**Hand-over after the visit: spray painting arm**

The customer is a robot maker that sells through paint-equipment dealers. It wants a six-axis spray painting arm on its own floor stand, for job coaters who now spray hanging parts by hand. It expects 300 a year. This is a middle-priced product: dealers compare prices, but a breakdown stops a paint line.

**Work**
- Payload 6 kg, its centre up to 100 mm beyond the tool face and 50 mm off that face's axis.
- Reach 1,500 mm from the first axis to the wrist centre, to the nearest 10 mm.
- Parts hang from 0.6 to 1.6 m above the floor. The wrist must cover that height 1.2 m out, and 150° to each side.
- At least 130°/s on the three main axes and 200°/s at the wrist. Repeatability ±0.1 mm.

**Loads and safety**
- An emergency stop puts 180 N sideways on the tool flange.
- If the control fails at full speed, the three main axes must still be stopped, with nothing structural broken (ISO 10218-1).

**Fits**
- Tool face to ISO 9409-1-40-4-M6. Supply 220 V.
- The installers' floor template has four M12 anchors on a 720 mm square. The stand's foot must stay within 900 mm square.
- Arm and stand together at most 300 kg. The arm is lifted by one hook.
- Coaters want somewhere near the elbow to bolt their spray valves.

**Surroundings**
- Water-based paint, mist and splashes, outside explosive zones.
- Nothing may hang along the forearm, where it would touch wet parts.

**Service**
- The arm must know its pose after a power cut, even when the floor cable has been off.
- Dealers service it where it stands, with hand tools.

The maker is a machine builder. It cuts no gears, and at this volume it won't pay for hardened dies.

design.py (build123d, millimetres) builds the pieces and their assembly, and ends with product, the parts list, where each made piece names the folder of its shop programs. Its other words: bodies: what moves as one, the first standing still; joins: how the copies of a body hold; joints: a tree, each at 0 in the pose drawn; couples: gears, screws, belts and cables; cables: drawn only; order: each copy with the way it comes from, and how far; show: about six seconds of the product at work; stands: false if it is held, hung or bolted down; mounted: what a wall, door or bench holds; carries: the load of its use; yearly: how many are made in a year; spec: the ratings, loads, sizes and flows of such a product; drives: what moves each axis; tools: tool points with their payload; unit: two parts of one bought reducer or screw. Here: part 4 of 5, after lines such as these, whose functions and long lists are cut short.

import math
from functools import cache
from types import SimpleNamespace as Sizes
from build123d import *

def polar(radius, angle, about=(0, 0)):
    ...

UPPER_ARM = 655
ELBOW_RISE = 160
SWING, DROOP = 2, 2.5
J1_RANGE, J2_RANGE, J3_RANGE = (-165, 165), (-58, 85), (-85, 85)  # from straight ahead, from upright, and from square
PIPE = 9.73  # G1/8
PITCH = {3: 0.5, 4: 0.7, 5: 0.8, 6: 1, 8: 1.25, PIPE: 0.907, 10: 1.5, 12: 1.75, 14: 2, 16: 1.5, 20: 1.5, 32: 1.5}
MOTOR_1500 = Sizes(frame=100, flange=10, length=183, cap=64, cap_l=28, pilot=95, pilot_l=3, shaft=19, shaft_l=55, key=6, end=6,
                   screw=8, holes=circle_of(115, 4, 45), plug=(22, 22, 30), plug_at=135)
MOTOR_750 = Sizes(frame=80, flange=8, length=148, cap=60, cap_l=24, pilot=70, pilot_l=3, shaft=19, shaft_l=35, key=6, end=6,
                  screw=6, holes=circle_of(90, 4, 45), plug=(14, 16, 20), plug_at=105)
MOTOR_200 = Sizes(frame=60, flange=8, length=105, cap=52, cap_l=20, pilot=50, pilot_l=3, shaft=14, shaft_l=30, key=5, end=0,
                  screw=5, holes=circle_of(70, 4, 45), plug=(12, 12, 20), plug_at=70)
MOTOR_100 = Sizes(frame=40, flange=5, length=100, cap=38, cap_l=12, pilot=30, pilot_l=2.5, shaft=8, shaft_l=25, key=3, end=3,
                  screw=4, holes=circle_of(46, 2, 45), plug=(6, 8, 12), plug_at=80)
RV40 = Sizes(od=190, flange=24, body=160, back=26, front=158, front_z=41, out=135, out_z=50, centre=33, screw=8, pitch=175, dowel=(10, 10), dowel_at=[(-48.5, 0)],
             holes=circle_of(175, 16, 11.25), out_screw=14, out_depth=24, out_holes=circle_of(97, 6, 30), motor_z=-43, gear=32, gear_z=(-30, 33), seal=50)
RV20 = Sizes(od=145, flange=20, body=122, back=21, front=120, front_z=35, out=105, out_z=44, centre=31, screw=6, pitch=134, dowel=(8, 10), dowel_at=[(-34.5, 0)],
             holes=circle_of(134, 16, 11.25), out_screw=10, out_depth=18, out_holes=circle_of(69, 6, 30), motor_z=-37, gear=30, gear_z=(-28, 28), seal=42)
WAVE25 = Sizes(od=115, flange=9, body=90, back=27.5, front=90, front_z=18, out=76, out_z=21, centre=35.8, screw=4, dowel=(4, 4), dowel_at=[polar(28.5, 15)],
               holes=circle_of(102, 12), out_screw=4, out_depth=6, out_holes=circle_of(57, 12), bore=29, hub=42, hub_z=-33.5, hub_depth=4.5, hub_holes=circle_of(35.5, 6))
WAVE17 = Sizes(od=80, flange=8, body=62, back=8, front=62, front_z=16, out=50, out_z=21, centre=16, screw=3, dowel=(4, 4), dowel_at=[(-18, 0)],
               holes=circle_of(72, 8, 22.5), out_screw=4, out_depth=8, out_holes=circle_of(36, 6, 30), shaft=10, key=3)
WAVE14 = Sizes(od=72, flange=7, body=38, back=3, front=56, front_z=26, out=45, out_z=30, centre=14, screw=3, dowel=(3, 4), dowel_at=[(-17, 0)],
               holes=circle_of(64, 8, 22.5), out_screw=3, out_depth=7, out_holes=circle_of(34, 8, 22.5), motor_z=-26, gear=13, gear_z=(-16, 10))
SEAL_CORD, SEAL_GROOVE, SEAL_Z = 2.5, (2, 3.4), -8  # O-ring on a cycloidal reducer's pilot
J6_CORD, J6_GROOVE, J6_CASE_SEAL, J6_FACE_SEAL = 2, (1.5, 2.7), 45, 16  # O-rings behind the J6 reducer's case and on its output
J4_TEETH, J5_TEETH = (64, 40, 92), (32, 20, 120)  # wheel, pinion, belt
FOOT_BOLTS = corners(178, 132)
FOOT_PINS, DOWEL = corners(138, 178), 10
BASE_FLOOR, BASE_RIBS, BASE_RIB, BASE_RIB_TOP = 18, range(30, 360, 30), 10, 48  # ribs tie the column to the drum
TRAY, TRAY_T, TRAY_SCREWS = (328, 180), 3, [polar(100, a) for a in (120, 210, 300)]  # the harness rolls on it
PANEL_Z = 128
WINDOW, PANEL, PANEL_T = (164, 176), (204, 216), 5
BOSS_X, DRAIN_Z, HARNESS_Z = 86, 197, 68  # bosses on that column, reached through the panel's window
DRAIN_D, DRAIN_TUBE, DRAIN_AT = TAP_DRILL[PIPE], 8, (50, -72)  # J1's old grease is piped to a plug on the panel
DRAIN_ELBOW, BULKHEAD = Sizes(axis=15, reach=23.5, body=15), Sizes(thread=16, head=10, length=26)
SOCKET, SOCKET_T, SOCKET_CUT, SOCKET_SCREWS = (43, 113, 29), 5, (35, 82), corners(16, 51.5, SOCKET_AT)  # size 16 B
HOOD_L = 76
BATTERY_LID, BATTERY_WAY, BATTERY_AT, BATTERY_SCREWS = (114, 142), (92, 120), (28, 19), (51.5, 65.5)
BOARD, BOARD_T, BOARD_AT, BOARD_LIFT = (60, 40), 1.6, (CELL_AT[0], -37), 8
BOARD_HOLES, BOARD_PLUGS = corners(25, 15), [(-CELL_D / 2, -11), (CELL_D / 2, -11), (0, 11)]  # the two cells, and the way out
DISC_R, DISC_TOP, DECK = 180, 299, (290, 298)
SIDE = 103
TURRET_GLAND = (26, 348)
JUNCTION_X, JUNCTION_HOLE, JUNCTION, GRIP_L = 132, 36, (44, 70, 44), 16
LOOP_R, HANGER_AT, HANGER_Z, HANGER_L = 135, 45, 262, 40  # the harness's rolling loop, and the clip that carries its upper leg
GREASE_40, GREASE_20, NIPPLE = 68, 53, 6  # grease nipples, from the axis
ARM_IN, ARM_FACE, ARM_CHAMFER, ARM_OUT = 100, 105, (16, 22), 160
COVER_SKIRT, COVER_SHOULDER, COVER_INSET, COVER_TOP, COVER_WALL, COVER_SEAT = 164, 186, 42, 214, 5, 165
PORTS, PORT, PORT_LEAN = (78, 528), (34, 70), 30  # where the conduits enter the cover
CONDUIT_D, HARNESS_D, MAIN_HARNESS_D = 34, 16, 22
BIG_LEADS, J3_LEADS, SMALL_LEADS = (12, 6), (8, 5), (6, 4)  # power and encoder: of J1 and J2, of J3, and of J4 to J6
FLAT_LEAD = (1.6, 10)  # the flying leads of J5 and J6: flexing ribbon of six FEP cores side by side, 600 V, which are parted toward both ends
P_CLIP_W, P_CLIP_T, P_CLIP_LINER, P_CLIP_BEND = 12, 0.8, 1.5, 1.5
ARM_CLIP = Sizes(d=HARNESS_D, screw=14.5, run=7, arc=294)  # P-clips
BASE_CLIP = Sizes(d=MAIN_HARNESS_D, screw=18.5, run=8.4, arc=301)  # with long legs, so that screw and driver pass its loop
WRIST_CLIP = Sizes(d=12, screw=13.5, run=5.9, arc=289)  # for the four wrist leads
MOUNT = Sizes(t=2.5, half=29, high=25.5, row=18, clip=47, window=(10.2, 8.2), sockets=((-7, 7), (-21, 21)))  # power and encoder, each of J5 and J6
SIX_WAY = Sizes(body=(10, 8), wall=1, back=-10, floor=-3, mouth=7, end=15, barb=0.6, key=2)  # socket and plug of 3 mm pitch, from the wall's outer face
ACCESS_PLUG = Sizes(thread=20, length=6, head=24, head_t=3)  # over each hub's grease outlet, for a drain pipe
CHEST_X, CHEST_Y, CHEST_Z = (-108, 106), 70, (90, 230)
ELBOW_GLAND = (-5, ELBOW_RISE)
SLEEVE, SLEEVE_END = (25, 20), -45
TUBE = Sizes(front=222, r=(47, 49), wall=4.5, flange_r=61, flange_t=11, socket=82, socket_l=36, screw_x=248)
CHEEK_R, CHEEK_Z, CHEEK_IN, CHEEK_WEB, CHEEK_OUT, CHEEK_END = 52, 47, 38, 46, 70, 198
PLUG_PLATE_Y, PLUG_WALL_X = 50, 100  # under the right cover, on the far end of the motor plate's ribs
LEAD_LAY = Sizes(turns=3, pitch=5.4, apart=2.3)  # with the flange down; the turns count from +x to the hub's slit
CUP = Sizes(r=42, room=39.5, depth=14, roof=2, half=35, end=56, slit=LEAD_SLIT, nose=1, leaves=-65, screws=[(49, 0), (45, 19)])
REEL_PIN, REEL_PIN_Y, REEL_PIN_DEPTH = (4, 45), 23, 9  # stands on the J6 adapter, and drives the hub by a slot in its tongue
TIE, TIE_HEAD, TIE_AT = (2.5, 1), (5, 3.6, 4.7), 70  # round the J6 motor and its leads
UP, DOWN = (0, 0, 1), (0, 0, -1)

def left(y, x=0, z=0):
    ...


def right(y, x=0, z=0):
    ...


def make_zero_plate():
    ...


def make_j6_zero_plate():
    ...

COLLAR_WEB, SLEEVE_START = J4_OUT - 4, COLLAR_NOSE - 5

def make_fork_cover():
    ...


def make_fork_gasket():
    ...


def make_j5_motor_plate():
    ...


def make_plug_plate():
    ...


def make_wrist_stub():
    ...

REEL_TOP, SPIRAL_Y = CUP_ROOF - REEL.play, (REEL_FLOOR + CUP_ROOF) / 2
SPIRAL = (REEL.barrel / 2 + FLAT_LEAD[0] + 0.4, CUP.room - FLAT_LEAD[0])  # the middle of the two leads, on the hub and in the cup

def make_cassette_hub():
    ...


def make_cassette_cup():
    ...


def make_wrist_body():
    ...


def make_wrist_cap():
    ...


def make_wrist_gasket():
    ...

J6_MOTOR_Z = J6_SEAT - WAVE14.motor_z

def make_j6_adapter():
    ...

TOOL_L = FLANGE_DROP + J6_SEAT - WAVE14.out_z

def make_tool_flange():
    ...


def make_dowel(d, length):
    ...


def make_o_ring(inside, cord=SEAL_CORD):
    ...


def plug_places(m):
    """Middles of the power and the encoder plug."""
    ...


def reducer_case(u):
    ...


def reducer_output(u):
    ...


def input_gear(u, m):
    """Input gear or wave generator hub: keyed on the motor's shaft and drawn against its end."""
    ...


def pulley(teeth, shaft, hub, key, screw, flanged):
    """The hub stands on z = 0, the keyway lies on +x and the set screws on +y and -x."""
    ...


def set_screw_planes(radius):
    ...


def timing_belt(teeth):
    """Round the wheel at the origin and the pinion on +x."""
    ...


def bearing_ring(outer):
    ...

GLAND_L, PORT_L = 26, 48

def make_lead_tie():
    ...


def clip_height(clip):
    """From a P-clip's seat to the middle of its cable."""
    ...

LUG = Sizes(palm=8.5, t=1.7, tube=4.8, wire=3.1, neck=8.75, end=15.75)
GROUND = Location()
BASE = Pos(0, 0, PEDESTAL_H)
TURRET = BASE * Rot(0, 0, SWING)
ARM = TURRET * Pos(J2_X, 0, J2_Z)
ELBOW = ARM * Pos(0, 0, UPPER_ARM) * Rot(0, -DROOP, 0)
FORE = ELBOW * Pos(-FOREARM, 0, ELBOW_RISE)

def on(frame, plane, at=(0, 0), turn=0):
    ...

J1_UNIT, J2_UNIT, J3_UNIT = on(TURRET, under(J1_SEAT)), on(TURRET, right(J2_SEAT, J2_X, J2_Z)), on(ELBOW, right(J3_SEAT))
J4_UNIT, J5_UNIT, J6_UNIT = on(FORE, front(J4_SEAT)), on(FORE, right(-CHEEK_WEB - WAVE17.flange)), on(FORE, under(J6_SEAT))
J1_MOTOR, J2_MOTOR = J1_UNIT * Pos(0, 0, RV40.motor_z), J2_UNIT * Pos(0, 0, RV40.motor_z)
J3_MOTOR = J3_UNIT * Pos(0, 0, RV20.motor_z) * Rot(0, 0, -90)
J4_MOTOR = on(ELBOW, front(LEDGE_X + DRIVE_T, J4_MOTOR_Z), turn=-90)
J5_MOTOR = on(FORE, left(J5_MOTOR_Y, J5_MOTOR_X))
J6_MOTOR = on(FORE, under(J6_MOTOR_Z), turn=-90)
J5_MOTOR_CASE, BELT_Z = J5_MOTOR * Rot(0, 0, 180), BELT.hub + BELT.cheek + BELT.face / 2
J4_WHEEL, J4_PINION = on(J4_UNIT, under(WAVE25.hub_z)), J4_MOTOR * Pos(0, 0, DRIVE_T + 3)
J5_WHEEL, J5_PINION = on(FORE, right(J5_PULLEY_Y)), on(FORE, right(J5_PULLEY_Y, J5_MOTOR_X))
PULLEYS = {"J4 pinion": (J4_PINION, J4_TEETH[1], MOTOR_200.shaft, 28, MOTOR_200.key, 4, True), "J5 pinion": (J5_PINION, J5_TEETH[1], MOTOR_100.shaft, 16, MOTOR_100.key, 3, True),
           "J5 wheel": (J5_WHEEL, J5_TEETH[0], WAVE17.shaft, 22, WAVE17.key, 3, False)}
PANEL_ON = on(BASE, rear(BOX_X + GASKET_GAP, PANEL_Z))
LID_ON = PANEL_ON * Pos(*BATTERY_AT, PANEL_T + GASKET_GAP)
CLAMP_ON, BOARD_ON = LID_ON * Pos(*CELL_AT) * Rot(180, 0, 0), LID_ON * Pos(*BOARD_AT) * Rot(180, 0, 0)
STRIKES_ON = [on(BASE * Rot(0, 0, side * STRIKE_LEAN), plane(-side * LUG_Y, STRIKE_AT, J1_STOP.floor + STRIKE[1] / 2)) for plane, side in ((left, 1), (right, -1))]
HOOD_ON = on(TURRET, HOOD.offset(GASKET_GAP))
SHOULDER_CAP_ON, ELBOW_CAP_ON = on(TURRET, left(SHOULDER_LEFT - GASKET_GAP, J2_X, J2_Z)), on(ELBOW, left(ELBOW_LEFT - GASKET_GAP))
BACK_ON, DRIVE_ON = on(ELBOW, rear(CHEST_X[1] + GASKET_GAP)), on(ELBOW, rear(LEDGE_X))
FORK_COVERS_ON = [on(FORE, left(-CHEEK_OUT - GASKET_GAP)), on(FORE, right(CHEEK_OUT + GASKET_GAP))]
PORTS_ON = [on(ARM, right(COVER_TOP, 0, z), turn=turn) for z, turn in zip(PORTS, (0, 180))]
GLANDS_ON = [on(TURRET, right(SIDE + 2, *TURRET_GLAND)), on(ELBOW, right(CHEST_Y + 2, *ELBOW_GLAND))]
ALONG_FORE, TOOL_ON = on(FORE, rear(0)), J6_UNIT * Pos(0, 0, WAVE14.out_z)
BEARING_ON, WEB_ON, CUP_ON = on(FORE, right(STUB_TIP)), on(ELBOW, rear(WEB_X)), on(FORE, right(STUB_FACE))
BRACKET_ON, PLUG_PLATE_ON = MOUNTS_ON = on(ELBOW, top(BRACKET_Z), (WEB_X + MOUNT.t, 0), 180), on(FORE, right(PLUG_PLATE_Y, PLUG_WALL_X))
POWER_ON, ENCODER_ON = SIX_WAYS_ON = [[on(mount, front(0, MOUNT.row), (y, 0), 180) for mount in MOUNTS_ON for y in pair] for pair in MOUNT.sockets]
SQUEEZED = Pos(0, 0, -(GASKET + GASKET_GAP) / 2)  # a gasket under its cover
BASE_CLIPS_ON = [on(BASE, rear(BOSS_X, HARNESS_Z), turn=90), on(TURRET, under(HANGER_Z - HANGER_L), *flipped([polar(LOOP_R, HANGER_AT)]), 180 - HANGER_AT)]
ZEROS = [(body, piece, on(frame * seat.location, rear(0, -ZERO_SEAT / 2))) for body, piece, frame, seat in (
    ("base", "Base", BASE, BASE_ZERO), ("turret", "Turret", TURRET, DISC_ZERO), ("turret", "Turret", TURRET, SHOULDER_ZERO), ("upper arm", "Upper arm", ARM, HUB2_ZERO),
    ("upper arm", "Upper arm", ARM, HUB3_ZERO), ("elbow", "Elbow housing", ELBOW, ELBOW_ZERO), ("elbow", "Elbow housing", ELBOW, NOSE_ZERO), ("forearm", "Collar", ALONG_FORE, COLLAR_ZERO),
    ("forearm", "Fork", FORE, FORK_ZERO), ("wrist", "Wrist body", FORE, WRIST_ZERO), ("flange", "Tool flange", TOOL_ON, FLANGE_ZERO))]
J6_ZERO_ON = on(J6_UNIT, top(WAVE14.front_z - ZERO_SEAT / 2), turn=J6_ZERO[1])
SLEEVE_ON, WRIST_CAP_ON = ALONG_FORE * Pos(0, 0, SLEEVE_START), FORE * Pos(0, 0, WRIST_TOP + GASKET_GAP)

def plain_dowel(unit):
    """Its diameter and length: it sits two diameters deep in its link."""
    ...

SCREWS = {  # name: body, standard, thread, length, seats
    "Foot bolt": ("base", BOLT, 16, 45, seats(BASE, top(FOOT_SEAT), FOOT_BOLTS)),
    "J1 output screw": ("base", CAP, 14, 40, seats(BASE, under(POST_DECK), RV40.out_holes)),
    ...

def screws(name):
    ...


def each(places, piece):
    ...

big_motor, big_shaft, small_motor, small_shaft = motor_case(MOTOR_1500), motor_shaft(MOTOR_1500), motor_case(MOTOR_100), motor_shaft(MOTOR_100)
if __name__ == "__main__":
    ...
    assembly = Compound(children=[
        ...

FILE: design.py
        J5_MOTOR * make_j5_motor_plate(),  # J5 motor plate-1
        J5_MOTOR_CASE * small_motor,  # J5 motor-1
        J5_MOTOR * small_shaft,  # J5 motor shaft-1
        J5_WHEEL * pulley(*PULLEYS["J5 wheel"][1:]),  # J5 wheel-1
        J5_PINION * pulley(*PULLEYS["J5 pinion"][1:]),  # J5 pinion-1
        J5_WHEEL * Pos(0, 0, BELT_Z) * timing_belt(J5_TEETH),  # J5 belt-1
        on(FORE, right(0)) * make_wrist_stub(),  # Wrist stub-1
        BEARING_ON * bearing_ring(True),  # Bearing outer ring-1
        BEARING_ON * bearing_ring(False),  # Bearing inner ring-1
        PLUG_PLATE_ON * make_plug_plate(),  # Plug plate-1
        on(FORE, right(0)) * make_cassette_hub(),  # Cassette hub-1
        CUP_ON * make_cassette_cup(),  # Cassette cup-1
        FORE * Pos(0, REEL_PIN_Y, J6_MOTOR_Z - REEL_PIN_DEPTH) * make_dowel(*REEL_PIN),  # Cassette pin-1
        *each([place * SQUEEZED for place in FORK_COVERS_ON], make_fork_gasket()),  # Fork gasket
        *each(FORK_COVERS_ON, make_fork_cover()),  # Fork cover
        FORE * make_wrist_body(),  # Wrist body-1
        WRIST_CAP_ON * SQUEEZED * make_wrist_gasket(),  # Wrist gasket-1
        WRIST_CAP_ON * make_wrist_cap(),  # Wrist cap-1
        FORE * make_j6_adapter(),  # J6 adapter-1
        J6_MOTOR * small_motor,  # J6 motor-1
        J6_MOTOR * small_shaft,  # J6 motor shaft-1
        J6_MOTOR * Pos(0, 0, -TIE_AT) * make_lead_tie(),  # Lead tie-1
        J6_UNIT * reducer_case(WAVE14),  # J6 reducer case-1
        J6_UNIT * reducer_output(WAVE14),  # J6 reducer output-1
        J6_UNIT * Rot(0, 0, -90) * input_gear(WAVE14, MOTOR_100),  # J6 wave generator-1
        TOOL_ON * make_tool_flange(),  # Tool flange-1
        J6_UNIT * Pos(0, 0, -J6_GROOVE[0] / 2) * make_o_ring(J6_CASE_SEAL, J6_CORD),  # J6 case seal-1
        TOOL_ON * Pos(0, 0, J6_GROOVE[0] / 2) * make_o_ring(J6_FACE_SEAL, J6_CORD),  # J6 face seal-1
        *each([place for *_, place in ZEROS], make_zero_plate()),  # Zero plate
        J6_ZERO_ON * make_j6_zero_plate(),  # J6 zero plate-1
        *screws("Foot bolt"),  # Foot bolt
        *screws("J1 output screw"),  # J1 output screw
        *screws("Tray screw"),  # Tray screw
        *screws("Base earth screw"),  # Base earth screw
        *screws("Base clip screw"),  # Base clip screw
        *screws("J1 stop screw"),  # J1 stop screw
        *screws("Panel screw"),  # Panel screw
        *screws("Socket screw"),  # Socket screw
        *screws("Battery lid screw"),  # Battery lid screw
        *screws("Battery clamp screw"),  # Battery clamp screw
        *screws("Board screw"),  # Board screw
        *screws("J1 case screw"),  # J1 case screw
        *screws("J1 motor screw"),  # J1 motor screw
        *screws("J1 gear screw"),  # J1 gear screw
        *screws("Hanger screw"),  # Hanger screw
        *screws("Junction screw"),  # Junction screw
        *screws("Hood screw"),  # Hood screw
        *screws("J2 case screw"),  # J2 case screw
        *screws("J2 stop screw"),  # J2 stop screw
        *screws("J2 post screw"),  # J2 post screw
        *screws("J2 motor screw"),  # J2 motor screw
        *screws("J2 gear screw"),  # J2 gear screw
        *screws("Shoulder cap screw"),  # Shoulder cap screw
        *screws("J2 output screw"),  # J2 output screw
        *screws("J3 output screw"),  # J3 output screw
        *screws("Hub vent plug"),  # Hub vent plug
        *screws("Clip screw"),  # Clip screw
        *screws("Arm earth screw"),  # Arm earth screw
        *screws("Arm cover screw"),  # Arm cover screw
        *screws("Port screw"),  # Port screw
        *screws("J3 case screw"),  # J3 case screw
        *screws("J3 stop screw"),  # J3 stop screw
        *screws("J3 post screw"),  # J3 post screw
        *screws("J3 motor screw"),  # J3 motor screw
        *screws("J3 gear screw"),  # J3 gear screw
        *screws("Elbow cap screw"),  # Elbow cap screw
        *screws("J4 case screw"),  # J4 case screw
        *screws("J4 motor screw"),  # J4 motor screw
        *screws("Drive plate screw"),  # Drive plate screw
        *screws("Plug bracket screw"),  # Plug bracket screw
        *screws("Elbow clip screw"),  # Elbow clip screw
        *screws("Elbow cover screw"),  # Elbow cover screw
        *screws("J4 wheel screw"),  # J4 wheel screw
        *screws("J4 pinion set screw"),  # J4 pinion set screw
        *screws("Collar screw"),  # Collar screw
        *screws("Tube screw"),  # Tube screw
        *screws("Fork screw"),  # Fork screw
        *screws("J5 case screw"),  # J5 case screw
        *screws("J5 motor screw"),  # J5 motor screw
        *screws("J5 plate screw"),  # J5 plate screw
        *screws("Plug plate screw"),  # Plug plate screw
        *screws("Fork clip screw"),  # Fork clip screw
        *screws("Stub screw"),  # Stub screw
        *screws("Cassette screw"),  # Cassette screw
        *screws("Left cover screw"),  # Left cover screw
        *screws("Right cover screw"),  # Right cover screw
        *screws("J5 wheel set screw"),  # J5 wheel set screw
        *screws("J5 pinion set screw"),  # J5 pinion set screw
        *screws("J5 output screw"),  # J5 output screw
        *screws("J6 motor screw"),  # J6 motor screw
        *screws("J6 case screw"),  # J6 case screw
        *screws("J6 gear screw"),  # J6 gear screw
        *screws("Adapter screw"),  # Adapter screw
        *screws("Wrist cap screw"),  # Wrist cap screw
        *screws("Flange screw"),  # Flange screw
    ])


GREEN, GREY = "#8fe274 paint", "#d8d6d8 paint"
MADE = {  # name: material, finish
    "Floor plate": ("mild steel S235", GREY), "Column": ("mild steel S235", GREY), "Gusset": ("mild steel S235", GREY), "Top plate": ("mild steel S235", GREY),
    "Base": ("cast iron", GREEN), "Connector panel": ("mild steel S235", GREEN), "Battery clamp": ("galvanised steel DX51D", "zinc steel"), "Battery board": ("FR4", "green plastic"),
    "Turret": ("aluminium A356", GREEN), "Hood cover": ("aluminium 5052-H32", GREEN), "Shoulder cap": ("aluminium A356", GREEN),
    "Upper arm": ("aluminium A356", GREEN), "Arm cover": ("aluminium A356", GREEN),
    "Elbow housing": ("aluminium A356", GREEN), "Elbow cap": ("aluminium A356", GREEN), "Elbow cover": ("aluminium 5052-H32", GREEN),
    "Drive plate": ("mild steel S235", "zinc steel"), "Glide tray": ("acetal (POM)", "white plastic"), "Cable sleeve": ("acetal (POM)", "white plastic"),
    "Collar": ("aluminium 6061-T6", GREEN), "Forearm tube": ("aluminium A356", GREEN), "Fork": ("aluminium A356", GREEN), "Fork cover": ("aluminium A356", GREEN),
    "J5 motor plate": ("mild steel S235", "zinc steel"), "Wrist stub": ("steel C45", "blackened steel"),
    "Wrist body": ("aluminium 6061-T6", GREEN), "Wrist cap": ("aluminium 6061-T6", GREEN), "J6 adapter": ("aluminium 6061-T6", GREEN), "Tool flange": ("steel C45", "chrome"),
    **{name: ("rubber NBR", "black rubber") for name in ("Panel gasket", "Hood gasket", "Shoulder gasket", "Arm gasket", "Elbow cap gasket", "Elbow cover gasket", "Fork gasket", "Wrist gasket")},
    "Cell pad": ("foam", "black foam"), "J2 stop block": ("alloy steel 42CrMo4", "blackened steel"), "J3 stop block": ("alloy steel 42CrMo4", "blackened steel"),
    "J2 stop buffer": ("TPU", "black rubber"), "J3 stop buffer": ("TPU", "black rubber"), "Plug plate": ("mild steel S235", "zinc steel"),
    "Zero plate": ("stainless steel 304", "stainless steel"), "J6 zero plate": ("stainless steel 304", "stainless steel"),
    "J1 stop block": ("alloy steel 42CrMo4", "blackened steel"), "J1 stop buffer": ("TPU", "black rubber"), "Strike plate": ("alloy steel 42CrMo4", "blackened steel"),
    "Battery lid": ("mild steel S235", GREEN), "Battery gasket": ("rubber NBR", "black rubber"), "Plug bracket": ("mild steel S235", "zinc steel"),
    "Cassette hub": ("acetal (POM)", "white plastic"), "Cassette cup": ("acetal (POM)", "white plastic"),
}


def point(frame, *p):
    return [round(v, 3) for v in (frame * Pos(*p)).position]


def way(frame, *v):
    v = Vector(*(v or (0, 0, 1))).normalized()
    return [round(c, 6) for c in (frame * Pos(v)).position - frame.position]


def bought(name, material, finish, grams, threads=()):
    return {"bought": name, "material": material, "finish": finish, "grams": grams, **({"threads": list(threads)} if threads else {})}


def threads(size, points, start, end, male=False):
    return [{"male": male, "d": size, "pitch": PITCH[size], "from": [*p, start], "to": [*p, end]} for p in points]


def servo(axis, m, name, grams):
    name = f"AC servo motor {name}, 220 V, 3000 rpm, with oil seal, 24 V spring brake and 17-bit multi-turn absolute encoder"
    return {f"{axis} motor": bought(name, "aluminium", "black paint", 0.75 * grams),
            f"{axis} motor shaft": bought(name, "steel", "bright steel", 0.25 * grams, threads(m.end, [(0, 0)], m.shaft_l, m.shaft_l - 3 * m.end) if m.end else ())}


def reducer(axis, u, name, grams, fast, finish="grey steel", fast_threads=()):
    return {f"{axis} reducer case": bought(name, "alloy steel", finish, grams[0]),
            f"{axis} reducer output": bought(name, "alloy steel", "bright steel", grams[1], threads(u.out_screw, u.out_holes, u.out_z, u.out_z - u.out_depth)),
            f"{axis} {fast}": bought(name, "alloy steel", "bright steel", grams[2], fast_threads)}


def pulley_entry(name, grams):
    _, teeth, shaft, hub, _, screw, flanged = PULLEYS[name]
    holes = [{"male": False, "d": screw, "pitch": PITCH[screw], "from": list(a.origin), "to": list(b.origin)} for a, b in zip(set_screw_planes(hub / 2), set_screw_planes(shaft / 2))]
    return {name: bought(f"timing pulley HTD 3M, {teeth} teeth, 9 mm belt, {'two' if flanged else 'no'} flanges, bore {shaft}", "aluminium 6061", "aluminium", grams, holes)}


def p_clip(name, clip, band, liner, kind="P-clip"):
    sold = f"{kind} {clip.d} mm, band 12 wide, rubber-lined steel, M5"
    return {f"{name} band": bought(sold, "zinc steel", "zinc steel", band), f"{name} liner": {**bought(sold, "rubber", "black rubber", liner), "flexible": True}}


SIZE_40 = "two-stage cycloidal reducer size 40E, 121 to 1, 412 N m, with angular contact output bearings, lip seal and input gear"
SIZE_20 = "two-stage cycloidal reducer size 20E, 121 to 1, 167 N m, with angular contact output bearings, lip seal and input gear"
CONNECTOR = "heavy-duty connector 16 B with two levers, insert of 72 crimp contacts 10 A 250 V, and earth: socket with flange seal, and top-entry hood"
BEARING = "thin section bearing 40 x 52 x 7, radial, sealed, C3, 3.4 kN"
SMALL_SERVO = "100 W, 0.32 N m, 40 frame, flat flying leads"
PAINTED = ("Tube screw", "Fork screw", "Shoulder cap screw", "Elbow cap screw", "Left cover screw", "Right cover screw", "Adapter screw", "J6 case screw")
PIECES = {
    **{name: {"folder": name.lower().replace(" ", "_"), "material": material, "finish": finish} for name, (material, finish) in MADE.items()},
    **{name: {"bought": f"{standard} M{d}x{length}", "finish": GREEN if name in PAINTED else "blackened steel"} for name, (_, standard, d, length, _) in SCREWS.items()},
    **servo("J1", MOTOR_1500, "1.5 kW, 4.77 N m, 100 frame", 5600), **servo("J2", MOTOR_1500, "1.5 kW, 4.77 N m, 100 frame", 5600),
    **servo("J3", MOTOR_750, "750 W, 2.39 N m, 80 frame", 3100), **servo("J4", MOTOR_200, "200 W, 0.64 N m, 60 frame", 1300),
    **servo("J5", MOTOR_100, SMALL_SERVO, 620), **servo("J6", MOTOR_100, SMALL_SERVO, 620),
    **reducer("J1", RV40, SIZE_40, (3900, 5400, 300), "input gear"), **reducer("J2", RV40, SIZE_40, (3900, 5400, 300), "input gear"),
    **reducer("J3", RV20, SIZE_20, (1900, 2800, 240), "input gear"),
    **reducer("J4", WAVE25, "strain wave reducer, hollow unit 25, 50 to 1, 39 N m, bore 29, with crossed roller bearing for 258 N m of tilt", (1428, 420, 200), "wave generator",
              fast_threads=threads(3, WAVE25.hub_holes, WAVE25.hub_z, WAVE25.hub_z + WAVE25.hub_depth)),
    **reducer("J5", WAVE17, "strain wave reducer, flat unit 17, 50 to 1, 16 N m, with input shaft and crossed roller bearing", (340, 230, 50), "wave generator"),
    **reducer("J6", WAVE14, "strain wave reducer, unit 14, 50 to 1, 5.4 N m, with crossed roller bearing", (290, 210, 20), "wave generator", GREEN),
    "J4 wheel": bought(f"timing pulley HTD 3M, {J4_TEETH[0]} teeth, 9 mm belt, no flanges, bore {WAVE25.bore}, with recess {WAVE25.hub} H7 and six screw holes", "aluminium 6061", "aluminium", 64),
    **pulley_entry("J4 pinion", 42), **pulley_entry("J5 wheel", 28), **pulley_entry("J5 pinion", 10),
    **{f"{axis} belt": {**bought(f"timing belt round-tooth 3 mm, 9 wide, endless, {3 * teeth[2]} long, {teeth[2]} teeth", "rubber", "black rubber", 6), "flexible": True}
       for axis, teeth in (("J4", J4_TEETH), ("J5", J5_TEETH))},
    "Bearing outer ring": bought(BEARING, "bearing steel", "ground steel", 15), "Bearing inner ring": bought(BEARING, "bearing steel", "ground steel", 17),
    "Large pilot seal": {"bought": f"ORING {RV40.body - 4}x{SEAL_CORD}"}, "Large face seal": {"bought": f"ORING {RV40.seal}x{SEAL_CORD}"},
    "Small pilot seal": {"bought": f"ORING {RV20.body - 4}x{SEAL_CORD}"}, "Small face seal": {"bought": f"ORING {RV20.seal}x{SEAL_CORD}"},
    "J6 case seal": {"bought": f"ORING {J6_CASE_SEAL}x{J6_CORD}"}, "J6 face seal": {"bought": f"ORING {J6_FACE_SEAL}x{J6_CORD}"},
    "J1 seal": bought("V-ring, slim section, for shafts of 310 to 335, free bore 292, FKM", "rubber FKM", "black rubber", 65),
    # The studs are resin anchors; their length in the floor is left off
    "Anchor stud": {"bought": "ROD M12x42"}, "Anchor washer": {"bought": "ISO7089 M12"}, "Anchor nut": {"bought": "ISO4032 M12"},
    "Foot dowel": bought(f"locating pin DIN 6321 B, round, {DOWEL} g6", "hardened steel", "ground steel", 8),
    "Foot diamond pin": bought(f"locating pin DIN 6321 C, diamond, {DOWEL} g6", "hardened steel", "ground steel", 6),
    "Foot nut": {"bought": "ISO4032 M16", "finish": "blackened steel"},
    "J2 output washer": {"bought": "ISO7089 M14"}, "J3 output washer": {"bought": "ISO7089 M10"},  # 300 HV
    **{f"{name} output dowel": bought(f"locating pin DIN 6321 C, diamond, {u.dowel[0]} g6", "hardened steel", "ground steel", grams) for name, u, grams in (("Large", RV40, 6), ("J3", RV20, 4))},
    **{f"{name} output dowel": {"bought": "ISO2338 {}x{}".format(*plain_dowel(u))} for name, u in (("Small", WAVE25), ("J6", WAVE14))},
    "Cassette pin": {"bought": "ISO2338 {}x{}".format(*REEL_PIN)},
    "Sleeve circlip": bought("shaft circlip DIN 471 25 x 1.2, groove 23.9 x 1.3", "spring steel", "blackened spring steel", 1.8),
    "Earth lug": bought("bare ring terminal 4 mm2, M5", "copper, tinned", "tin", 1.5),
    "Earth washer": bought("serrated lock washer DIN 6798 A, M5", "spring steel", "zinc steel", 0.3),
    "Hanger spacer": bought(f"round spacer 10 x 5.3 x {HANGER_L}", "steel", "zinc steel", 18),
    "Lead tie": {**bought("cable tie 2.5 x 200", "PA6", "black plastic", 0.5), "flexible": True},
    "Grease nipple": bought("grease nipple DIN 71412 A, M6 x 1", "steel", "zinc steel", 3.1, threads(NIPPLE, [(0, 0)], 0, -5.5, True)),
    "Drain elbow": bought(f"push-in swivel elbow G1/8 for tube {DRAIN_TUBE}", "brass", "nickel", 24, threads(PIPE, [(0, 0)], 0, -6, True)),
    "Drain bulkhead": bought(f"push-in bulkhead fitting M16 x 1.5 for tube {DRAIN_TUBE}, with female G1/8", "brass", "nickel", 42,
                             threads(BULKHEAD.thread, [(0, 0)], 0, 3 - BULKHEAD.length, True) + threads(PIPE, [(0, 0)], BULKHEAD.head, 0)),
    "J1 drain plug": bought("pipe plug DIN 906, R1/8", "steel", "zinc steel", 4, threads(PIPE, [(0, 0)], 0, -8, True)),
    "Access plug": bought("blanking plug M20 x 1.5 with seal", "PA6", GREEN, 3.5, threads(ACCESS_PLUG.thread, [(0, 0)], 0, -ACCESS_PLUG.length, True)),
    "Socket": bought(CONNECTOR, "aluminium", "#9a9ea3 paint", 260), "Plug hood": bought(CONNECTOR, "aluminium", "#9a9ea3 paint", 320),
    "Encoder cell": bought("lithium thionyl chloride primary cell ER26500, 3.6 V, with lead and plug", "steel", "blue plastic", 55),
    "Standoff": bought("hexagon standoff M3 x 8, male and female", "brass", "brass", 1.5, threads(3, [(0, 0)], 0, -4, True) + threads(3, [(0, 0)], BOARD_LIFT, BOARD_LIFT - 6)),
    "Turret junction": bought(f"cable breakout box, 250 V, with split cable grip {MAIN_HARNESS_D} and a split grommet for each branch", "PA6", "grey plastic", 190),
    **{f"{use} {half}": bought(f"six-way crimp {kind}, 3 mm pitch, 5 A 250 V, coding {code}", "PA6", finish, grams)
       for use, code, finish in (("Power", "A", "black plastic"), ("Encoder", "B", "white plastic")) for half, kind, grams in (("socket", "socket for snap-in panel mounting", 1.6), ("plug", "plug with latch", 1.4))},
    "Conduit gland": bought(f"split conduit gland M32 x 1.5, straight, for slit corrugated conduit {CONDUIT_D}, with slit cable seal {HARNESS_D}", "PA6", "black plastic", 24, threads(32, [(0, 0)], 0, -10, True)),
    "Conduit port": bought("split conduit flange fitting with seal, 30 degrees, for corrugated conduit 34", "PA6", "black plastic", 30),
    **p_clip("P-clip", ARM_CLIP, 6.8, 1.7), **p_clip("Base clip", BASE_CLIP, 8.6, 2.3, "long-legged cable clamp"),
    **p_clip("Wrist clip", WRIST_CLIP, 5.9, 1.3),
}


def copies(*names):
    """Copies by name; a screw's name stands for all of them, and (name, count) for a row."""
    rows = [n if isinstance(n, tuple) else (n, len(SCREWS[n][4]) if n in SCREWS else 1) for n in names]
    return [c for name, count in rows for c in ([name] if name.rpartition("-")[2].isdigit() else [f"{name}-{k + 1}" for k in range(count)])]


def six_ways(half, k):
    """The sockets or plugs in the elbow (k = 0) or in the fork (k = 1)."""
    return [f"{use} {half}-{2 * k + n}" for use in ("Power", "Encoder") for n in (1, 2)]


BODIES = {
    "base": [],
    "turret": copies("Turret", "J1 reducer case", "J1 motor", "J1 seal", "Turret junction", "Hanger spacer", "Base clip band-2", "Base clip liner-2", "Hood gasket", "Hood cover",
                     "J2 reducer case", "J2 motor", ("Large pilot seal", 2), ("Grease nipple", 2), "J2 stop block", "Shoulder gasket", "Shoulder cap", "Conduit gland-1"),
    "upper arm": copies("Upper arm", "J2 reducer output", "J3 reducer output", "Large output dowel-2", "J3 output dowel", "Large face seal-2", "Small face seal", ("J2 stop buffer", 2),
                        ("J3 stop buffer", 2), ("P-clip band", 2), ("P-clip liner", 2), ("J2 output washer", 6), ("J3 output washer", 6), "Earth lug-2", "Earth washer-2", "Arm gasket", "Arm cover",
                        ("Conduit port", 2), ("Access plug", 2)),
    "elbow": copies("Elbow housing", "J3 reducer case", "J3 motor", "Small pilot seal", "Grease nipple-3", "J3 stop block", "Elbow cap gasket", "Elbow cap", "J4 reducer case", "Drive plate",
                    "J4 motor", "J4 belt", "Plug bracket", *six_ways("socket", 0), *six_ways("plug", 0), "Wrist clip band-1", "Wrist clip liner-1", "Elbow cover gasket", "Elbow cover", "Conduit gland-2"),
    "forearm": copies("Forearm tube", "Collar", "J4 reducer output", "Small output dowel-1", "Cable sleeve", ("Sleeve circlip", 2), "Fork", "J5 reducer case", "J5 motor plate", "J5 motor", "J5 belt",
                      "Wrist stub", "Bearing inner ring", "Plug plate", *six_ways("socket", 1), *six_ways("plug", 1), "Wrist clip band-2", "Wrist clip liner-2", "Cassette cup",
                      ("Fork gasket", 2), ("Fork cover", 2)),
    "wrist": copies("Wrist body", "J5 reducer output", "Small output dowel-2", "Bearing outer ring", "Wrist gasket", "Wrist cap", "J6 adapter", "J6 motor", "Lead tie", "J6 reducer case", "J6 case seal",
                    "J6 zero plate", "Cassette hub", "Cassette pin"),
    "flange": copies("Tool flange", "J6 reducer output", "J6 output dowel", "J6 face seal"),
    **{f"{axis} rotor": copies(f"{axis} motor shaft", f"{axis} {part}") for axis, part in
       (("J1", "input gear"), ("J2", "input gear"), ("J3", "input gear"), ("J4", "pinion"), ("J5", "pinion"), ("J6", "wave generator"))},
    "J4 input": copies("J4 wave generator", "J4 wheel"),
    "J5 input": copies("J5 wave generator", "J5 wheel"),
}
for screw_name, (body_name, *_) in SCREWS.items():
    BODIES[body_name] += copies(screw_name)
ZERO_PLATES = dict(zip(copies(("Zero plate", len(ZEROS))), ZEROS))
for plate_name, (body_name, *_) in ZERO_PLATES.items():
    BODIES[body_name].append(plate_name)
DOWELS = dict(zip(copies(("Large output dowel", 2), "J3 output dowel", ("Small output dowel", 2), "J6 output dowel"),
                  copies("Base", "Upper arm", "Upper arm", "Collar", "Wrist body", "Tool flange")))


def hinge(name, parent, child, frame, sense=1, travel=None):
    return {"name": name, "type": "hinge", "on": parent, "moves": child, "at": point(frame, 0, 0, 0), "axis": way(frame, 0, 0, sense), **({"range": travel} if travel else {})}


def cable(d, *legs, finish="black rubber"):
    return {"d": d, "finish": finish, "through": [p for leg in legs for p in leg]}


def run(body, frame, radius, *points):
    """Straight runs between points, with bends of that radius."""
    points = [Vector(p) for p in points]
    ways = [(b - a).normalized() for a, b in zip(points, points[1:])]
    stations = [(points[0], ways[0])]
    for corner, a, b in zip(points[1:], ways, ways[1:]):
        back = radius * math.tan(math.radians(a.get_angle(b)) / 2)
        stations += [(corner - a * back, a), (corner + b * back, b)]
    return sweep_of(body, frame, *stations, (points[-1], ways[-1]))


def sweep_of(body, frame, *stations):
    return [[body, point(frame, *p), way(frame, *v)] for p, v in stations]


def beside(points, offset):
    """The same way, for a lead that starts so far off the middle of its bundle."""
    points, offset = [Vector(p) for p in points], Vector(offset)
    ways, moved = [(b - a).normalized() for a, b in zip(points, points[1:])], [points[0] + offset]
    for corner, a, b in zip(points[1:], ways, ways[1:]):
        mitre = offset - a * (offset.dot(a + b) / a.dot(a + b))
        moved.append(corner + mitre)
        offset = mitre - b * mitre.dot(b)
    return moved + [points[-1] + offset]


def coil(angle, z, sense):
    return (*polar(LOOP_R, angle), z), (*polar(1, angle + 90 * sense), 0)


def plug_face(frame, motor_frame, m, k, face):
    """The middle of one face of a motor's plug, in a link's frame."""
    return tuple((frame.inverse() * motor_frame * Pos(plug_places(m)[k] + Vector(*(f * size / 2 for f, size in zip(face, m.plug))))).position)


def port_station(k, along, sense):
    lean = (0, *polar(1, PORT_LEAN))
    return sweep_of("upper arm", PORTS_ON[k], ([along * c for c in lean], [sense * c for c in lean]))


LOWER_LOOP = (sweep_of("turret", TURRET, ((TURRET_GLAND[0], SIDE + 14, TURRET_GLAND[1]), (0, 1, 0)), ((-10, 225, 326), (-0.6, 0.65, -0.4)), ((-105, 290, 274), (-1, 0.2, 0)))
              + sweep_of("upper arm", ARM, ((-8, 268, -112), (-0.1, -0.15, 1))) + port_station(0, PORT_L - 14, -1))
UPPER_LOOP = (port_station(1, PORT_L - 14, 1) + sweep_of("upper arm", ARM, ((8, 254, UPPER_ARM + 10), (0.1, 0, 1)))
              + sweep_of("elbow", ELBOW, ((12, 212, 118), (0, -0.7, 0.7)), ((ELBOW_GLAND[0], CHEST_Y + 14, ELBOW_GLAND[1]), (0, -1, 0))))
CLIP_Y, JUNCTION_TOP = ARM_OUT + clip_height(ARM_CLIP), DECK[1] + JUNCTION[2]
PORT_RUN = (COVER_TOP - CLIP_Y) / math.tan(math.radians(PORT_LEAN))
BOOT_D, BOOT_Y = 25, (61, 54)  # just inside the elbow's gland, the arm harness branches in a shrunk boot
LOWER_LEG, UPPER_LEG = BASE_RIB_TOP + TRAY_T + MAIN_HARNESS_D / 2, HANGER_Z - HANGER_L - clip_height(BASE_CLIP)
SOCKET_BACK, PLUG_END = -PANEL_T - 20, SOCKET[2] + HOOD_L + 36
# In the base the main harness wears a spiral guard, which keeps its loop open; the lower leg lies on the glide tray and the upper one hangs from the turret
ROLLING_LOOP = (sweep_of("base", BASE, ((BOSS_X + clip_height(BASE_CLIP) + 3 * MAIN_HARNESS_D, -75, HARNESS_Z), (-1, 0, 0)))
                + sweep_of("base", BASE_CLIPS_ON[0], *[((0, y, clip_height(BASE_CLIP)), (0, -1, 0)) for y in (9, -9)])
                + sweep_of("base", BASE, coil(80, LOWER_LEG, 1), coil(134, LOWER_LEG, 1), ((*polar(LOOP_R, 166), (LOWER_LEG + UPPER_LEG) / 2), (0, 0, 1)))
                + sweep_of("turret", TURRET, *[coil(a, UPPER_LEG, -1) for a in (134, 90, HANGER_AT + 4, HANGER_AT - 4, 33)], *[((JUNCTION_X, 0, DECK[1] - z), (0, 0, 1)) for z in (GRIP_L, 0)]))
INTO_ARM = run("turret", TURRET, 3 * HARNESS_D, (JUNCTION_X - JUNCTION[0] / 2, 22, 325), (96, 22, 325), (TURRET_GLAND[0], 58, TURRET_GLAND[1]), (TURRET_GLAND[0], SIDE, TURRET_GLAND[1])) + LOWER_LOOP
ARM_ENTRY, LUG_LIFT = [(0, COVER_TOP, PORTS[0]), (0, CLIP_Y, PORTS[0] + PORT_RUN)], LUG.tube / 2 + 0.1
EASY = 3.1  # a lead's bend, in diameters
EARTH_WIRE = "#9acd32 rubber"
BACKUP_AT = (BATTERY_AT[0] + BOARD_AT[0], PANEL_Z + BATTERY_AT[1] + BOARD_AT[1] - BOARD_PLUGS[2][1])


def six_way_end(frame, k, mount, n, z):
    """The back of a socket or plug, in a link's frame: power or encoder (k), in the elbow or the fork, of J5 or J6 (n)."""
    return tuple((frame.inverse() * SIX_WAYS_ON[k][2 * mount + n] * Pos(0, 0, z)).position)

def wrist_lead(k, n):
    """One of the four leads from the elbow's sockets to the fork's: between its two clips it twists with J4, over some 550 mm.
    In each clip the power leads lie one on the other, and the encoder leads beside them."""
    side, high = 2 * n - 1, MOUNT.t + clip_height(WRIST_CLIP)
    across, up = (side * SMALL_LEADS[1], 0) if k else (0, side * SMALL_LEADS[0] / 2)
    fan = lambda lift: [(-SIX_WAY.back, MOUNT.sockets[k][n], MOUNT.row), *[(MOUNT.clip + x, across, high + lift) for x in (-P_CLIP_W / 2, P_CLIP_W / 2)]]
    lay = [polar(math.hypot(across, up), math.degrees(math.atan2(up, -across)) + turn) for turn in (0, 30, 60, 90)]  # a quarter turn, along the tube
    bend, level = EASY * SMALL_LEADS[0], PLUG_PLATE_Y + high
    rise = PLUG_WALL_X + MOUNT.clip + P_CLIP_W / 2 + bend + 4
    in_fork = beside([(TUBE.front, 0, 0), (rise, 0, 0), (rise, level, 0), (PLUG_WALL_X + MOUNT.clip, level, 0)], (0, *lay[3]))
    return [sweep_of("elbow", BRACKET_ON, *[(p, (1, 0, 0)) for p in fan(up)]), sweep_of("elbow", ELBOW, ((SLEEVE_END - 4, -across, ELBOW_RISE + up), (-1, 0, 0))),
            sweep_of("forearm", FORE, *[((x, *p), (-1, 0, 0)) for x, p in zip((SLEEVE_START, 400, 310), lay)]), run("forearm", FORE, bend, *in_fork)[:-1],
            sweep_of("forearm", PLUG_PLATE_ON, *[(p, (-1, 0, 0)) for p in fan(-up)[1::-1]])]


def j5_lead(k):
    """Up between the fork's root and the plug plate, under the plugs, and back into its own."""
    outlet, plug = plug_face(FORE, J5_MOTOR_CASE, MOTOR_100, k, (0, 0, -1)), six_way_end(FORE, k, 1, 0, SIX_WAY.end)
    low, turn, z = CHEEK_WEB + 5, CUP.end + 12, outlet[2]
    return run("forearm", FORE, EASY * FLAT_LEAD[0], outlet, (outlet[0], outlet[1] + 4, z), (PLUG_WALL_X - 3, low, z), (turn, low, (z + plug[2]) / 2), (turn, *plug[1:]), plug)


def j6_lead(k):
    """From its plug through the cup's slit, round the cassette to the hub, and through that and the stub to the tie on the motor.
    As J5 stands, the spiral is open and its last half turn crosses to the hub; it winds in toward the far end of the range."""
    outlet, out, bend = plug_face(FORE, J6_MOTOR, MOTOR_100, k, (0, 0, 1)), (k - 0.5) * (CUP.slit - FLAT_LEAD[0]), EASY * FLAT_LEAD[0]
    flat = lambda p, v: ((p[0], SPIRAL_Y, p[1]), (v[0], 0, v[1]))
    mouth = flat(polar(CUP.end - 11, CUP.leaves + 90, polar(SPIRAL[1] + out, CUP.leaves)), polar(1, CUP.leaves - 90))
    radius = lambda a: SPIRAL[1] + LEAD_LAY.pitch * (a - CUP.leaves) / 360
    last, apart = 180 - 360 * LEAD_LAY.turns, (k - 0.5) * LEAD_LAY.apart
    turns = [flat(polar(SPIRAL[1] + out, CUP.leaves), polar(1, CUP.leaves - 90)),
             *[flat(polar(radius(a) + apart, a), polar(1, a - 90 - 1.5 * (a > last))) for a in range(-135, last - 1, -45)],
             *[flat(polar((SPIRAL[0] + radius(last)) / 2 + apart, a, ((SPIRAL[0] - radius(last)) / 2, 0)), polar(1, a - 90)) for a in (135, 90)]]
    slit = [flat(polar(SPIRAL[0] / 2 + out, a, (SPIRAL[0] / 2, 0)), polar(1, a - 90)) for a in (0, -90)]
    return [sweep_of("forearm", FORE, (six_way_end(FORE, k, 1, 1, SIX_WAY.end), (-1, 0, 0)), mouth, *turns), sweep_of("wrist", FORE, *slit),
            run("wrist", FORE, bend, (-out, SPIRAL_Y, 0), (-out, SPIRAL_Y, bend), (-out, outlet[1], bend), (-out, outlet[1], 2 * bend)), sweep_of("wrist", FORE, (outlet, UP))]


def from_boot(d, start, corner, *points):
    """A branch of the arm harness: its place in the boot, the y of its first corner, and its way from there."""
    x, z = ELBOW_GLAND[0] + start[0], ELBOW_GLAND[1] + start[1]
    return run("elbow", ELBOW, EASY * d, (x, BOOT_Y[1], z), (x, corner, z), *points)


def elbow_branch(k, name, plug):
    """Back along the elbow's right wall, and round into a plug."""
    start, corner, lane, z, turn = BRANCHES[name][k]
    return from_boot(SMALL_LEADS[k], start, corner, (40, lane, z), (turn, lane, z), (turn, *plug[1:]), plug)


BRANCHES = {  # for power and encoder: place in the boot, y of the first corner, y and z along the wall, x of the turn
    "J4": (((1, -8), 30, 45, 137, 64), ((7.5, -5), 41, 41, 146, 76)),
    "J5": (((0, 8), 35, 35, 194, 93), ((6.5, 6), 41, 46, 186, 87)),
    "J6": (((1, 0.5), 35, 35, 166, 93), ((8.5, 0), 41, 41, 156, 100))}


def motor_leads(k):
    """Power and brake (k = 0) or encoder (k = 1) leads of the six motors."""
    side, finish = 1 - 2 * k, ("orange rubber", "green rubber")[k]
    j1, j2 = plug_face(TURRET, J1_MOTOR, MOTOR_1500, k, (1, 0, 0)), plug_face(TURRET, J2_MOTOR, MOTOR_1500, k, (0, 0, 1))
    j3, j4 = plug_face(ELBOW, J3_MOTOR, MOTOR_750, k, (0, 0, 1)), plug_face(ELBOW, J4_MOTOR, MOTOR_200, k, (0, 0, -1))
    j5, j6 = (six_way_end(ELBOW, k, 0, n, SIX_WAY.end) for n in (0, 1))
    big, small, x2, lane, x3 = BIG_LEADS[k], SMALL_LEADS[k], JUNCTION_X + 8 * side, -73 + 14 * k, -12 - 8 * k
    return [cable(d, *legs, finish=finish) for d, legs in (
        (big, [run("turret", TURRET, EASY * big, (JUNCTION_X - 8, j1[1], JUNCTION_TOP), (JUNCTION_X - 8, *j1[1:]), j1)]),
        (big, [run("turret", TURRET, EASY * big, (x2, -JUNCTION[1] / 2, 322), (x2, lane, 322), (50, lane, 325), (-54 - 16 * k, lane + 4 - 4 * k, j2[2]), (j2[0], lane + 4 - 4 * k, j2[2]), j2)]),
        (J3_LEADS[k], [from_boot(J3_LEADS[k], ((-6.5, -4), (-8.5, 3))[k], 46, (x3, 16, 142), (x3, -38, 142), (j3[0], -38, j3[2]), j3)]),
        (small, [elbow_branch(k, "J4", j4)]),
        (small, [elbow_branch(k, "J5", j5)]), (small, wrist_lead(k, 0)), (FLAT_LEAD[0], [j5_lead(k)]),
        (small, [elbow_branch(k, "J6", j6)]), (small, wrist_lead(k, 1)), (FLAT_LEAD[0], j6_lead(k)))]


def put(frame, toward, travel, *names):
    return {"put": [c for n in names for c in ([n] if isinstance(n, str) and n[0] == "@" else copies(n))], "from": way(frame, *toward), "travel": travel}


def drive_in(*names):
    """One step for each ring of screws, or for each screw where they point different ways."""
    steps = []
    for name in names:
        length, places = SCREWS[name][3:]
        ways = [way(place) for place in places]
        for v in sorted({tuple(v) for v in ways}):
            steps.append({"put": [f"{name}-{k + 1}" for k, u in enumerate(ways) if tuple(u) == v], "from": list(v), "travel": length + 8})
    return steps


def group(name, *steps):
    return {"group": name, "steps": list(steps)}


def unit(axis, fast):
    return f"{axis} reducer case", f"{axis} reducer output", f"{axis} {fast}"


def motor(axis):
    return f"{axis} motor", f"{axis} motor shaft"


def dowelled(link, place):
    """A link lies on the press's table, and takes its dowels before anything else."""
    return [{"put": [link]}, put(place, DOWN, 40, *[pin for pin, its in DOWELS.items() if its == link])]


def cycloidal_drive(axis, place, pilot_seal, face_ring, nipple):
    return [group(f"{axis} reducer", {"put": copies(*unit(axis, "input gear"))}, {"put": [pilot_seal], "in_place": "opened"}, put(place, UP, 10, face_ring)),
            put(place, UP, 120, f"@{axis} reducer"), *drive_in(f"{axis} case screw"), put(place, DOWN, 20, nipple), put(place, DOWN, 330, *motor(axis)),
            *drive_in(f"{axis} motor screw", f"{axis} gear screw")]


def clip_on(place, name, k=1):
    return put(place, UP, 20, f"{name} band-{k}", f"{name} liner-{k}")


def covered(place, gasket, cover, fixing, travel=30):
    return [put(place, UP, travel, gasket), put(place, UP, travel, cover), *drive_in(fixing)]


ORDER = [
    {"put": ["Floor plate-1"]}, put(GROUND, UP, 30, "Column"), put(GROUND, UP, 30, "Top plate"),
    *[put(Rot(0, 0, 90 * k), (1, 0, 1), 40, f"Gusset-{k + 1}") for k in range(4)],
    put(GROUND, UP, 50, ("Anchor stud", 4)), put(GROUND, UP, 40, ("Anchor washer", 4)), put(GROUND, UP, 40, ("Anchor nut", 4)), put(GROUND, UP, 30, "Foot dowel", "Foot diamond pin"),
    group("J1 buffer", {"put": ["J1 stop buffer-1"]}, *[put(place, DOWN, 10, f"Strike plate-{k}") for k, place in enumerate(STRIKES_ON, 1)]),
    group("J1 stop", {"put": ["J1 stop block-1"]}, put(BASE, DOWN, 60, "@J1 buffer")),
    group("base", *dowelled("Base-1", J1_UNIT), put(BASE, UP, 230, "Glide tray"), *drive_in("Tray screw"), put(BASE, UP, 60, "@J1 stop"), *drive_in("J1 stop screw"),
          {"put": copies("Base clip band-1", "Base clip liner-1"), "path": [[100, 0, 0], [100, 0, 30], [260, 0, 30]]}, put(PANEL_ON, UP, 240, "Drain elbow"),
          put(PANEL_ON, UP, 60, "Earth lug-1"), put(PANEL_ON, UP, 60, "Earth washer-1"), *drive_in("Base clip screw", "Base earth screw")),
    group("base and turret", {"put": ["Turret-1"]}, {"put": ["Turret junction-1"], "path": [[0, 0, 30], [-48, 0, 270]]}, *drive_in("Junction screw"),
          *cycloidal_drive("J1", J1_UNIT, "Large pilot seal-1", "Large face seal-1", "Grease nipple-1"), {"put": ["J1 seal-1"], "in_place": "opened"},
          put(BASE, DOWN, 50, "Hanger spacer"), clip_on(BASE_CLIPS_ON[1], "Base clip", 2), *drive_in("Hanger screw"),
          *cycloidal_drive("J2", J2_UNIT, "Large pilot seal-2", "Large face seal-2", "Grease nipple-2"), put(J2_UNIT, UP, 40, "J2 stop block"), *drive_in("J2 stop screw", "J2 post screw"),
          put(GLANDS_ON[0], UP, 30, "Conduit gland-1"), put(BASE, DOWN, 100, "@base"), *drive_in("J1 output screw")),
    put(BASE, UP, 40, "@base and turret"),
    *[{"put": [f"Foot bolt-{k + 1}"], "path": [[0, 0, 50], [0, y, 50]]} for k, (_, y) in enumerate(FOOT_BOLTS)], put(BASE, DOWN, 30, ("Foot nut", 4)),
    group("upper arm", *dowelled("Upper arm-1", J2_UNIT), put(J2_UNIT, DOWN, 50, ("J2 stop buffer", 2), ("J3 stop buffer", 2))),
    put(J2_UNIT, UP, 60, "@upper arm"), put(J2_UNIT, UP, 50, ("J2 output washer", 6)), *drive_in("J2 output screw"),
    group("J4 reducer", {"put": copies(*unit("J4", "wave generator"))}, put(J4_WHEEL, UP, 20, "J4 wheel"), *drive_in("J4 wheel screw")),
    # Each belt is laid round its pinion and slipped over its wheel with the motor plate slid in; the plate is then pulled out and locked by screws that the belt doesn't cover
    group("J4 drive", {"put": ["Drive plate-1"]}, put(DRIVE_ON, UP, 50, *motor("J4")), *drive_in("J4 motor screw"), put(DRIVE_ON, DOWN, 30, "J4 pinion"), *drive_in("J4 pinion set screw")),
    group("elbow", {"put": ["Elbow housing-1"]}, *cycloidal_drive("J3", J3_UNIT, "Small pilot seal-1", "Small face seal-1", "Grease nipple-3"), put(J3_UNIT, UP, 40, "J3 stop block"),
          *drive_in("J3 stop screw", "J3 post screw"), put(J4_UNIT, UP, 60, "@J4 reducer"), *drive_in("J4 case screw"), put(DRIVE_ON, UP, 210, "@J4 drive"), {"put": ["J4 belt-1"], "in_place": "wound"},
          *drive_in("Drive plate screw"), put(GLANDS_ON[1], UP, 30, "Conduit gland-2")),
    put(J3_UNIT, DOWN, 40, "@elbow"), put(J2_UNIT, UP, 50, ("J3 output washer", 6)), *drive_in("J3 output screw", "Hub vent plug"),
    group("dowelled collar", *dowelled("Collar-1", J4_UNIT)),
    group("collar", {"put": ["Cable sleeve-1"]}, {"put": ["Sleeve circlip-2"], "in_place": "opened"}, put(J4_UNIT, UP, 70, "@dowelled collar"), {"put": ["Sleeve circlip-1"], "in_place": "opened"}),
    put(J4_UNIT, UP, 120, "@collar"), *drive_in("Collar screw"),
    put(J4_UNIT, UP, 30, "Forearm tube"), *drive_in("Tube screw"),
    group("J6 drive", {"put": ["J6 adapter-1"]}, put(J6_UNIT, DOWN, 20, "Cassette pin"), put(J6_UNIT, UP, 10, "J6 case seal"), put(J6_UNIT, UP, 30, *unit("J6", "wave generator")), *drive_in("J6 case screw"),
          put(J6_UNIT, DOWN, 40, *motor("J6")), *drive_in("J6 motor screw", "J6 gear screw"), {"put": ["Lead tie-1"], "in_place": "tied"}),
    group("J5 motor", {"put": ["J5 motor plate-1"]}, put(J5_MOTOR, DOWN, 40, *motor("J5")), *drive_in("J5 motor screw"), put(J5_MOTOR, UP, 30, "J5 pinion"), *drive_in("J5 pinion set screw")),
    # The bearing is pressed home by its outer ring, on the bench; the stub slides into it
    group("wrist body", *dowelled("Wrist body-1", J5_UNIT), put(BEARING_ON, UP, 20, "Bearing outer ring", "Bearing inner ring")),
    group("wrist", {"put": ["Fork-1"]}, put(FORE, (-1, 0, 0), 120, "@wrist body"), put(J5_UNIT, DOWN, 50, *unit("J5", "wave generator")), *drive_in("J5 case screw", "J5 output screw"),
          put(J5_UNIT, UP, 50, "Wrist stub"), *drive_in("Stub screw"), put(J6_UNIT, UP, 130, "@J6 drive"), *drive_in("Adapter screw"), *covered(WRIST_CAP_ON, "Wrist gasket", "Wrist cap", "Wrist cap screw"),
          put(J5_MOTOR, UP, 130, "@J5 motor"), put(J5_MOTOR, UP, 30, "J5 wheel"), *drive_in("J5 wheel set screw"), {"put": ["J5 belt-1"], "in_place": "wound"}, *drive_in("J5 plate screw"),
          put(CUP_ON, UP, 55, "Cassette hub"), put(CUP_ON, UP, 30, "Cassette cup"), *drive_in("Cassette screw"), put(PLUG_PLATE_ON, UP, 30, "Plug plate"), *drive_in("Plug plate screw")),
    put(J4_UNIT, UP, 50, "@wrist"), *drive_in("Fork screw"),
    # The wrist leads go into the elbow's bracket outside, are drawn forward as it goes in, and are then clipped in the fork
    group("plug bracket", {"put": ["Plug bracket-1"]}, put(BRACKET_ON, (1, 0, 0), 12, *six_ways("socket", 0)), clip_on(BRACKET_ON, "Wrist clip"), *drive_in("Elbow clip screw")),
    put(WEB_ON, UP, 110, "@plug bracket"), *drive_in("Plug bracket screw"), put(WEB_ON, UP, 50, *six_ways("plug", 0)),
    put(PLUG_PLATE_ON, (1, 0, 0), 12, *six_ways("socket", 1)), clip_on(PLUG_PLATE_ON, "Wrist clip", 2), *drive_in("Fork clip screw"), put(PLUG_PLATE_ON, (-1, 0, 0), 14, *six_ways("plug", 1)),
    group("tool flange", *dowelled("Tool flange-1", J6_UNIT), put(TOOL_ON, DOWN, 10, "J6 face seal")), put(TOOL_ON, UP, 20, "@tool flange"), *drive_in("Flange screw"),
    group("cell clamp", {"put": ["Battery clamp-1"]}, put(CLAMP_ON, DOWN, 30, ("Cell pad", 4))),
    group("panel", {"put": ["Connector panel-1"]}, put(PANEL_ON, UP, 40, "Socket", "Plug hood"), *drive_in("Socket screw"), put(PANEL_ON, UP, 40, "Drain bulkhead"),
          put(PANEL_ON, UP, 20, "J1 drain plug")),
    group("battery lid", {"put": ["Battery lid-1"]}, put(LID_ON, DOWN, 20, ("Standoff", 4)), put(LID_ON, DOWN, 20, "Battery board"), *drive_in("Board screw"),
          put(LID_ON, DOWN, 20, "Encoder cell-1"), put(LID_ON, DOWN, 40, "Encoder cell-2"), put(LID_ON, DOWN, 40, "@cell clamp"), *drive_in("Battery clamp screw")),
    # With the panel screwed on, the socket's contacts and the grease tube are pushed home through the battery lid's opening
    *covered(PANEL_ON, "Panel gasket", "@panel", "Panel screw", 50), *covered(LID_ON, "Battery gasket", "@battery lid", "Battery lid screw", 50),
    *covered(HOOD_ON, "Hood gasket", "Hood cover", "Hood screw"),
    *covered(SHOULDER_CAP_ON, "Shoulder gasket", "Shoulder cap", "Shoulder cap screw", 100),
    *[clip_on(J2_UNIT, "P-clip", k) for k in (1, 2)], put(J2_UNIT, UP, 20, "Earth lug-2"), put(J2_UNIT, UP, 20, "Earth washer-2"), *drive_in("Clip screw", "Arm earth screw"),
    *covered(J2_UNIT, "Arm gasket", "Arm cover", "Arm cover screw"),
    put(J2_UNIT, UP, 20, ("Conduit port", 2), ("Access plug", 2)), *drive_in("Port screw"),
    *covered(ELBOW_CAP_ON, "Elbow cap gasket", "Elbow cap", "Elbow cap screw", 50), *covered(BACK_ON, "Elbow cover gasket", "Elbow cover", "Elbow cover screw"),
    *covered(FORK_COVERS_ON[0], "Fork gasket-1", "Fork cover-1", "Left cover screw"), *covered(FORK_COVERS_ON[1], "Fork gasket-2", "Fork cover-2", "Right cover screw"),
    *[put(place, UP, 10, name) for name, (*_, place) in ZERO_PLATES.items()], put(J6_ZERO_ON, (1, 0, 0), 10, "J6 zero plate"),
]

product = {
    "name": "Six-axis painting arm, 1,500 mm, 6 kg",
    "yearly": 300,
    "pieces": PIECES,
    "bodies": BODIES,
    "joins": [["Column-1", "Floor plate-1", "weld"], ["Top plate-1", "Column-1", "weld"],  # MIG fillet welds
              *[[gusset, other, "weld"] for gusset in copies(("Gusset", 4)) for other in ("Column-1", "Floor plate-1")],
              *[[pin, "Top plate-1", "press"] for pin in copies("Foot dowel", "Foot diamond pin")], *[[pin, link, "press"] for pin, link in DOWELS.items()],
              ["Bearing outer ring-1", "Wrist body-1", "press"], ["Lead tie-1", "J6 motor-1", "tie"], ["Cassette pin-1", "J6 adapter-1", "press"],
              *[[plate, "J1 stop buffer-1", "glue"] for plate in copies(("Strike plate", 2))],
              *[[socket, mount, "snap"] for k, mount in enumerate(copies("Plug bracket", "Plug plate")) for socket in six_ways("socket", k)],
              *[[plug, socket, "snap"] for k in (0, 1) for plug, socket in zip(six_ways("plug", k), six_ways("socket", k))],
              *[[buffer, "Upper arm-1", "glue"] for buffer in copies(("J2 stop buffer", 2), ("J3 stop buffer", 2))],
              *[[plate, f"{piece}-1", "glue"] for plate, (_, piece, _) in ZERO_PLATES.items()], ["J6 zero plate-1", "J6 reducer case-1", "glue"],
              *[[pad, "Battery clamp-1", "glue"] for pad in copies(("Cell pad", 4))]],
    # The ranges are the controller's; the hard stops of J1, J2 and J3 lie just past them
    "joints": [
        hinge("J1", "base", "turret", J1_UNIT, -1, [end - SWING for end in J1_RANGE]), hinge("J2", "turret", "upper arm", J2_UNIT, -1, list(J2_RANGE)),
        hinge("J3", "upper arm", "elbow", J3_UNIT, -1, [end - DROOP for end in J3_RANGE]), hinge("J4", "elbow", "forearm", J4_UNIT, 1, [-175, 175]),
        hinge("J5", "forearm", "wrist", on(FORE, left(0)), 1, [-215, 30]), hinge("J6", "wrist", "flange", TOOL_ON, 1, [-360, 360]),
        hinge("J1 rotor", "turret", "J1 rotor", J1_UNIT, -1), hinge("J2 rotor", "turret", "J2 rotor", J2_UNIT, -1), hinge("J3 rotor", "elbow", "J3 rotor", J3_UNIT, -1),
        hinge("J4 input", "elbow", "J4 input", J4_UNIT), hinge("J4 rotor", "elbow", "J4 rotor", J4_MOTOR),
        hinge("J5 input", "forearm", "J5 input", J5_UNIT, -1), hinge("J5 rotor", "forearm", "J5 rotor", J5_MOTOR), hinge("J6 rotor", "wrist", "J6 rotor", J6_UNIT)],
    "couples": [
        *[{"follows": f"{axis} {fast}", "drive": axis, "ratio": ratio, "between": copies(f"{axis} {part}", f"{axis} reducer output"), "unit": True} for axis, fast, part, ratio in (
            ("J1", "rotor", "input gear", -121), ("J2", "rotor", "input gear", 121), ("J3", "rotor", "input gear", -121),
            ("J4", "input", "wave generator", -50), ("J5", "input", "wave generator", -50), ("J6", "rotor", "wave generator", -50))],
        *[{"follows": f"{axis} rotor", "drive": f"{axis} input", "between": copies(f"{axis} pinion", f"{axis} wheel"), "belt": f"{axis} belt-1"} for axis in ("J4", "J5")]],
    # Each rating is the reducer's, which lies under what its motor gives through the gearing
    "drives": [{"joint": axis, "by": copies(*motor(axis)), "rated": rated, "peak": peak, "speed": speed, "brake": True} for axis, rated, peak, speed in (
        ("J1", 412, 1029, 148), ("J2", 412, 1029, 148), ("J3", 167, 412, 148), ("J4", 39, 98, 222), ("J5", 16, 34, 222), ("J6", 5.4, 18, 360))],
    "tools": [{"on": "Tool flange-1", "at": point(TOOL_ON, 0, 0, TOOL_L), "payload_kg": 6}],
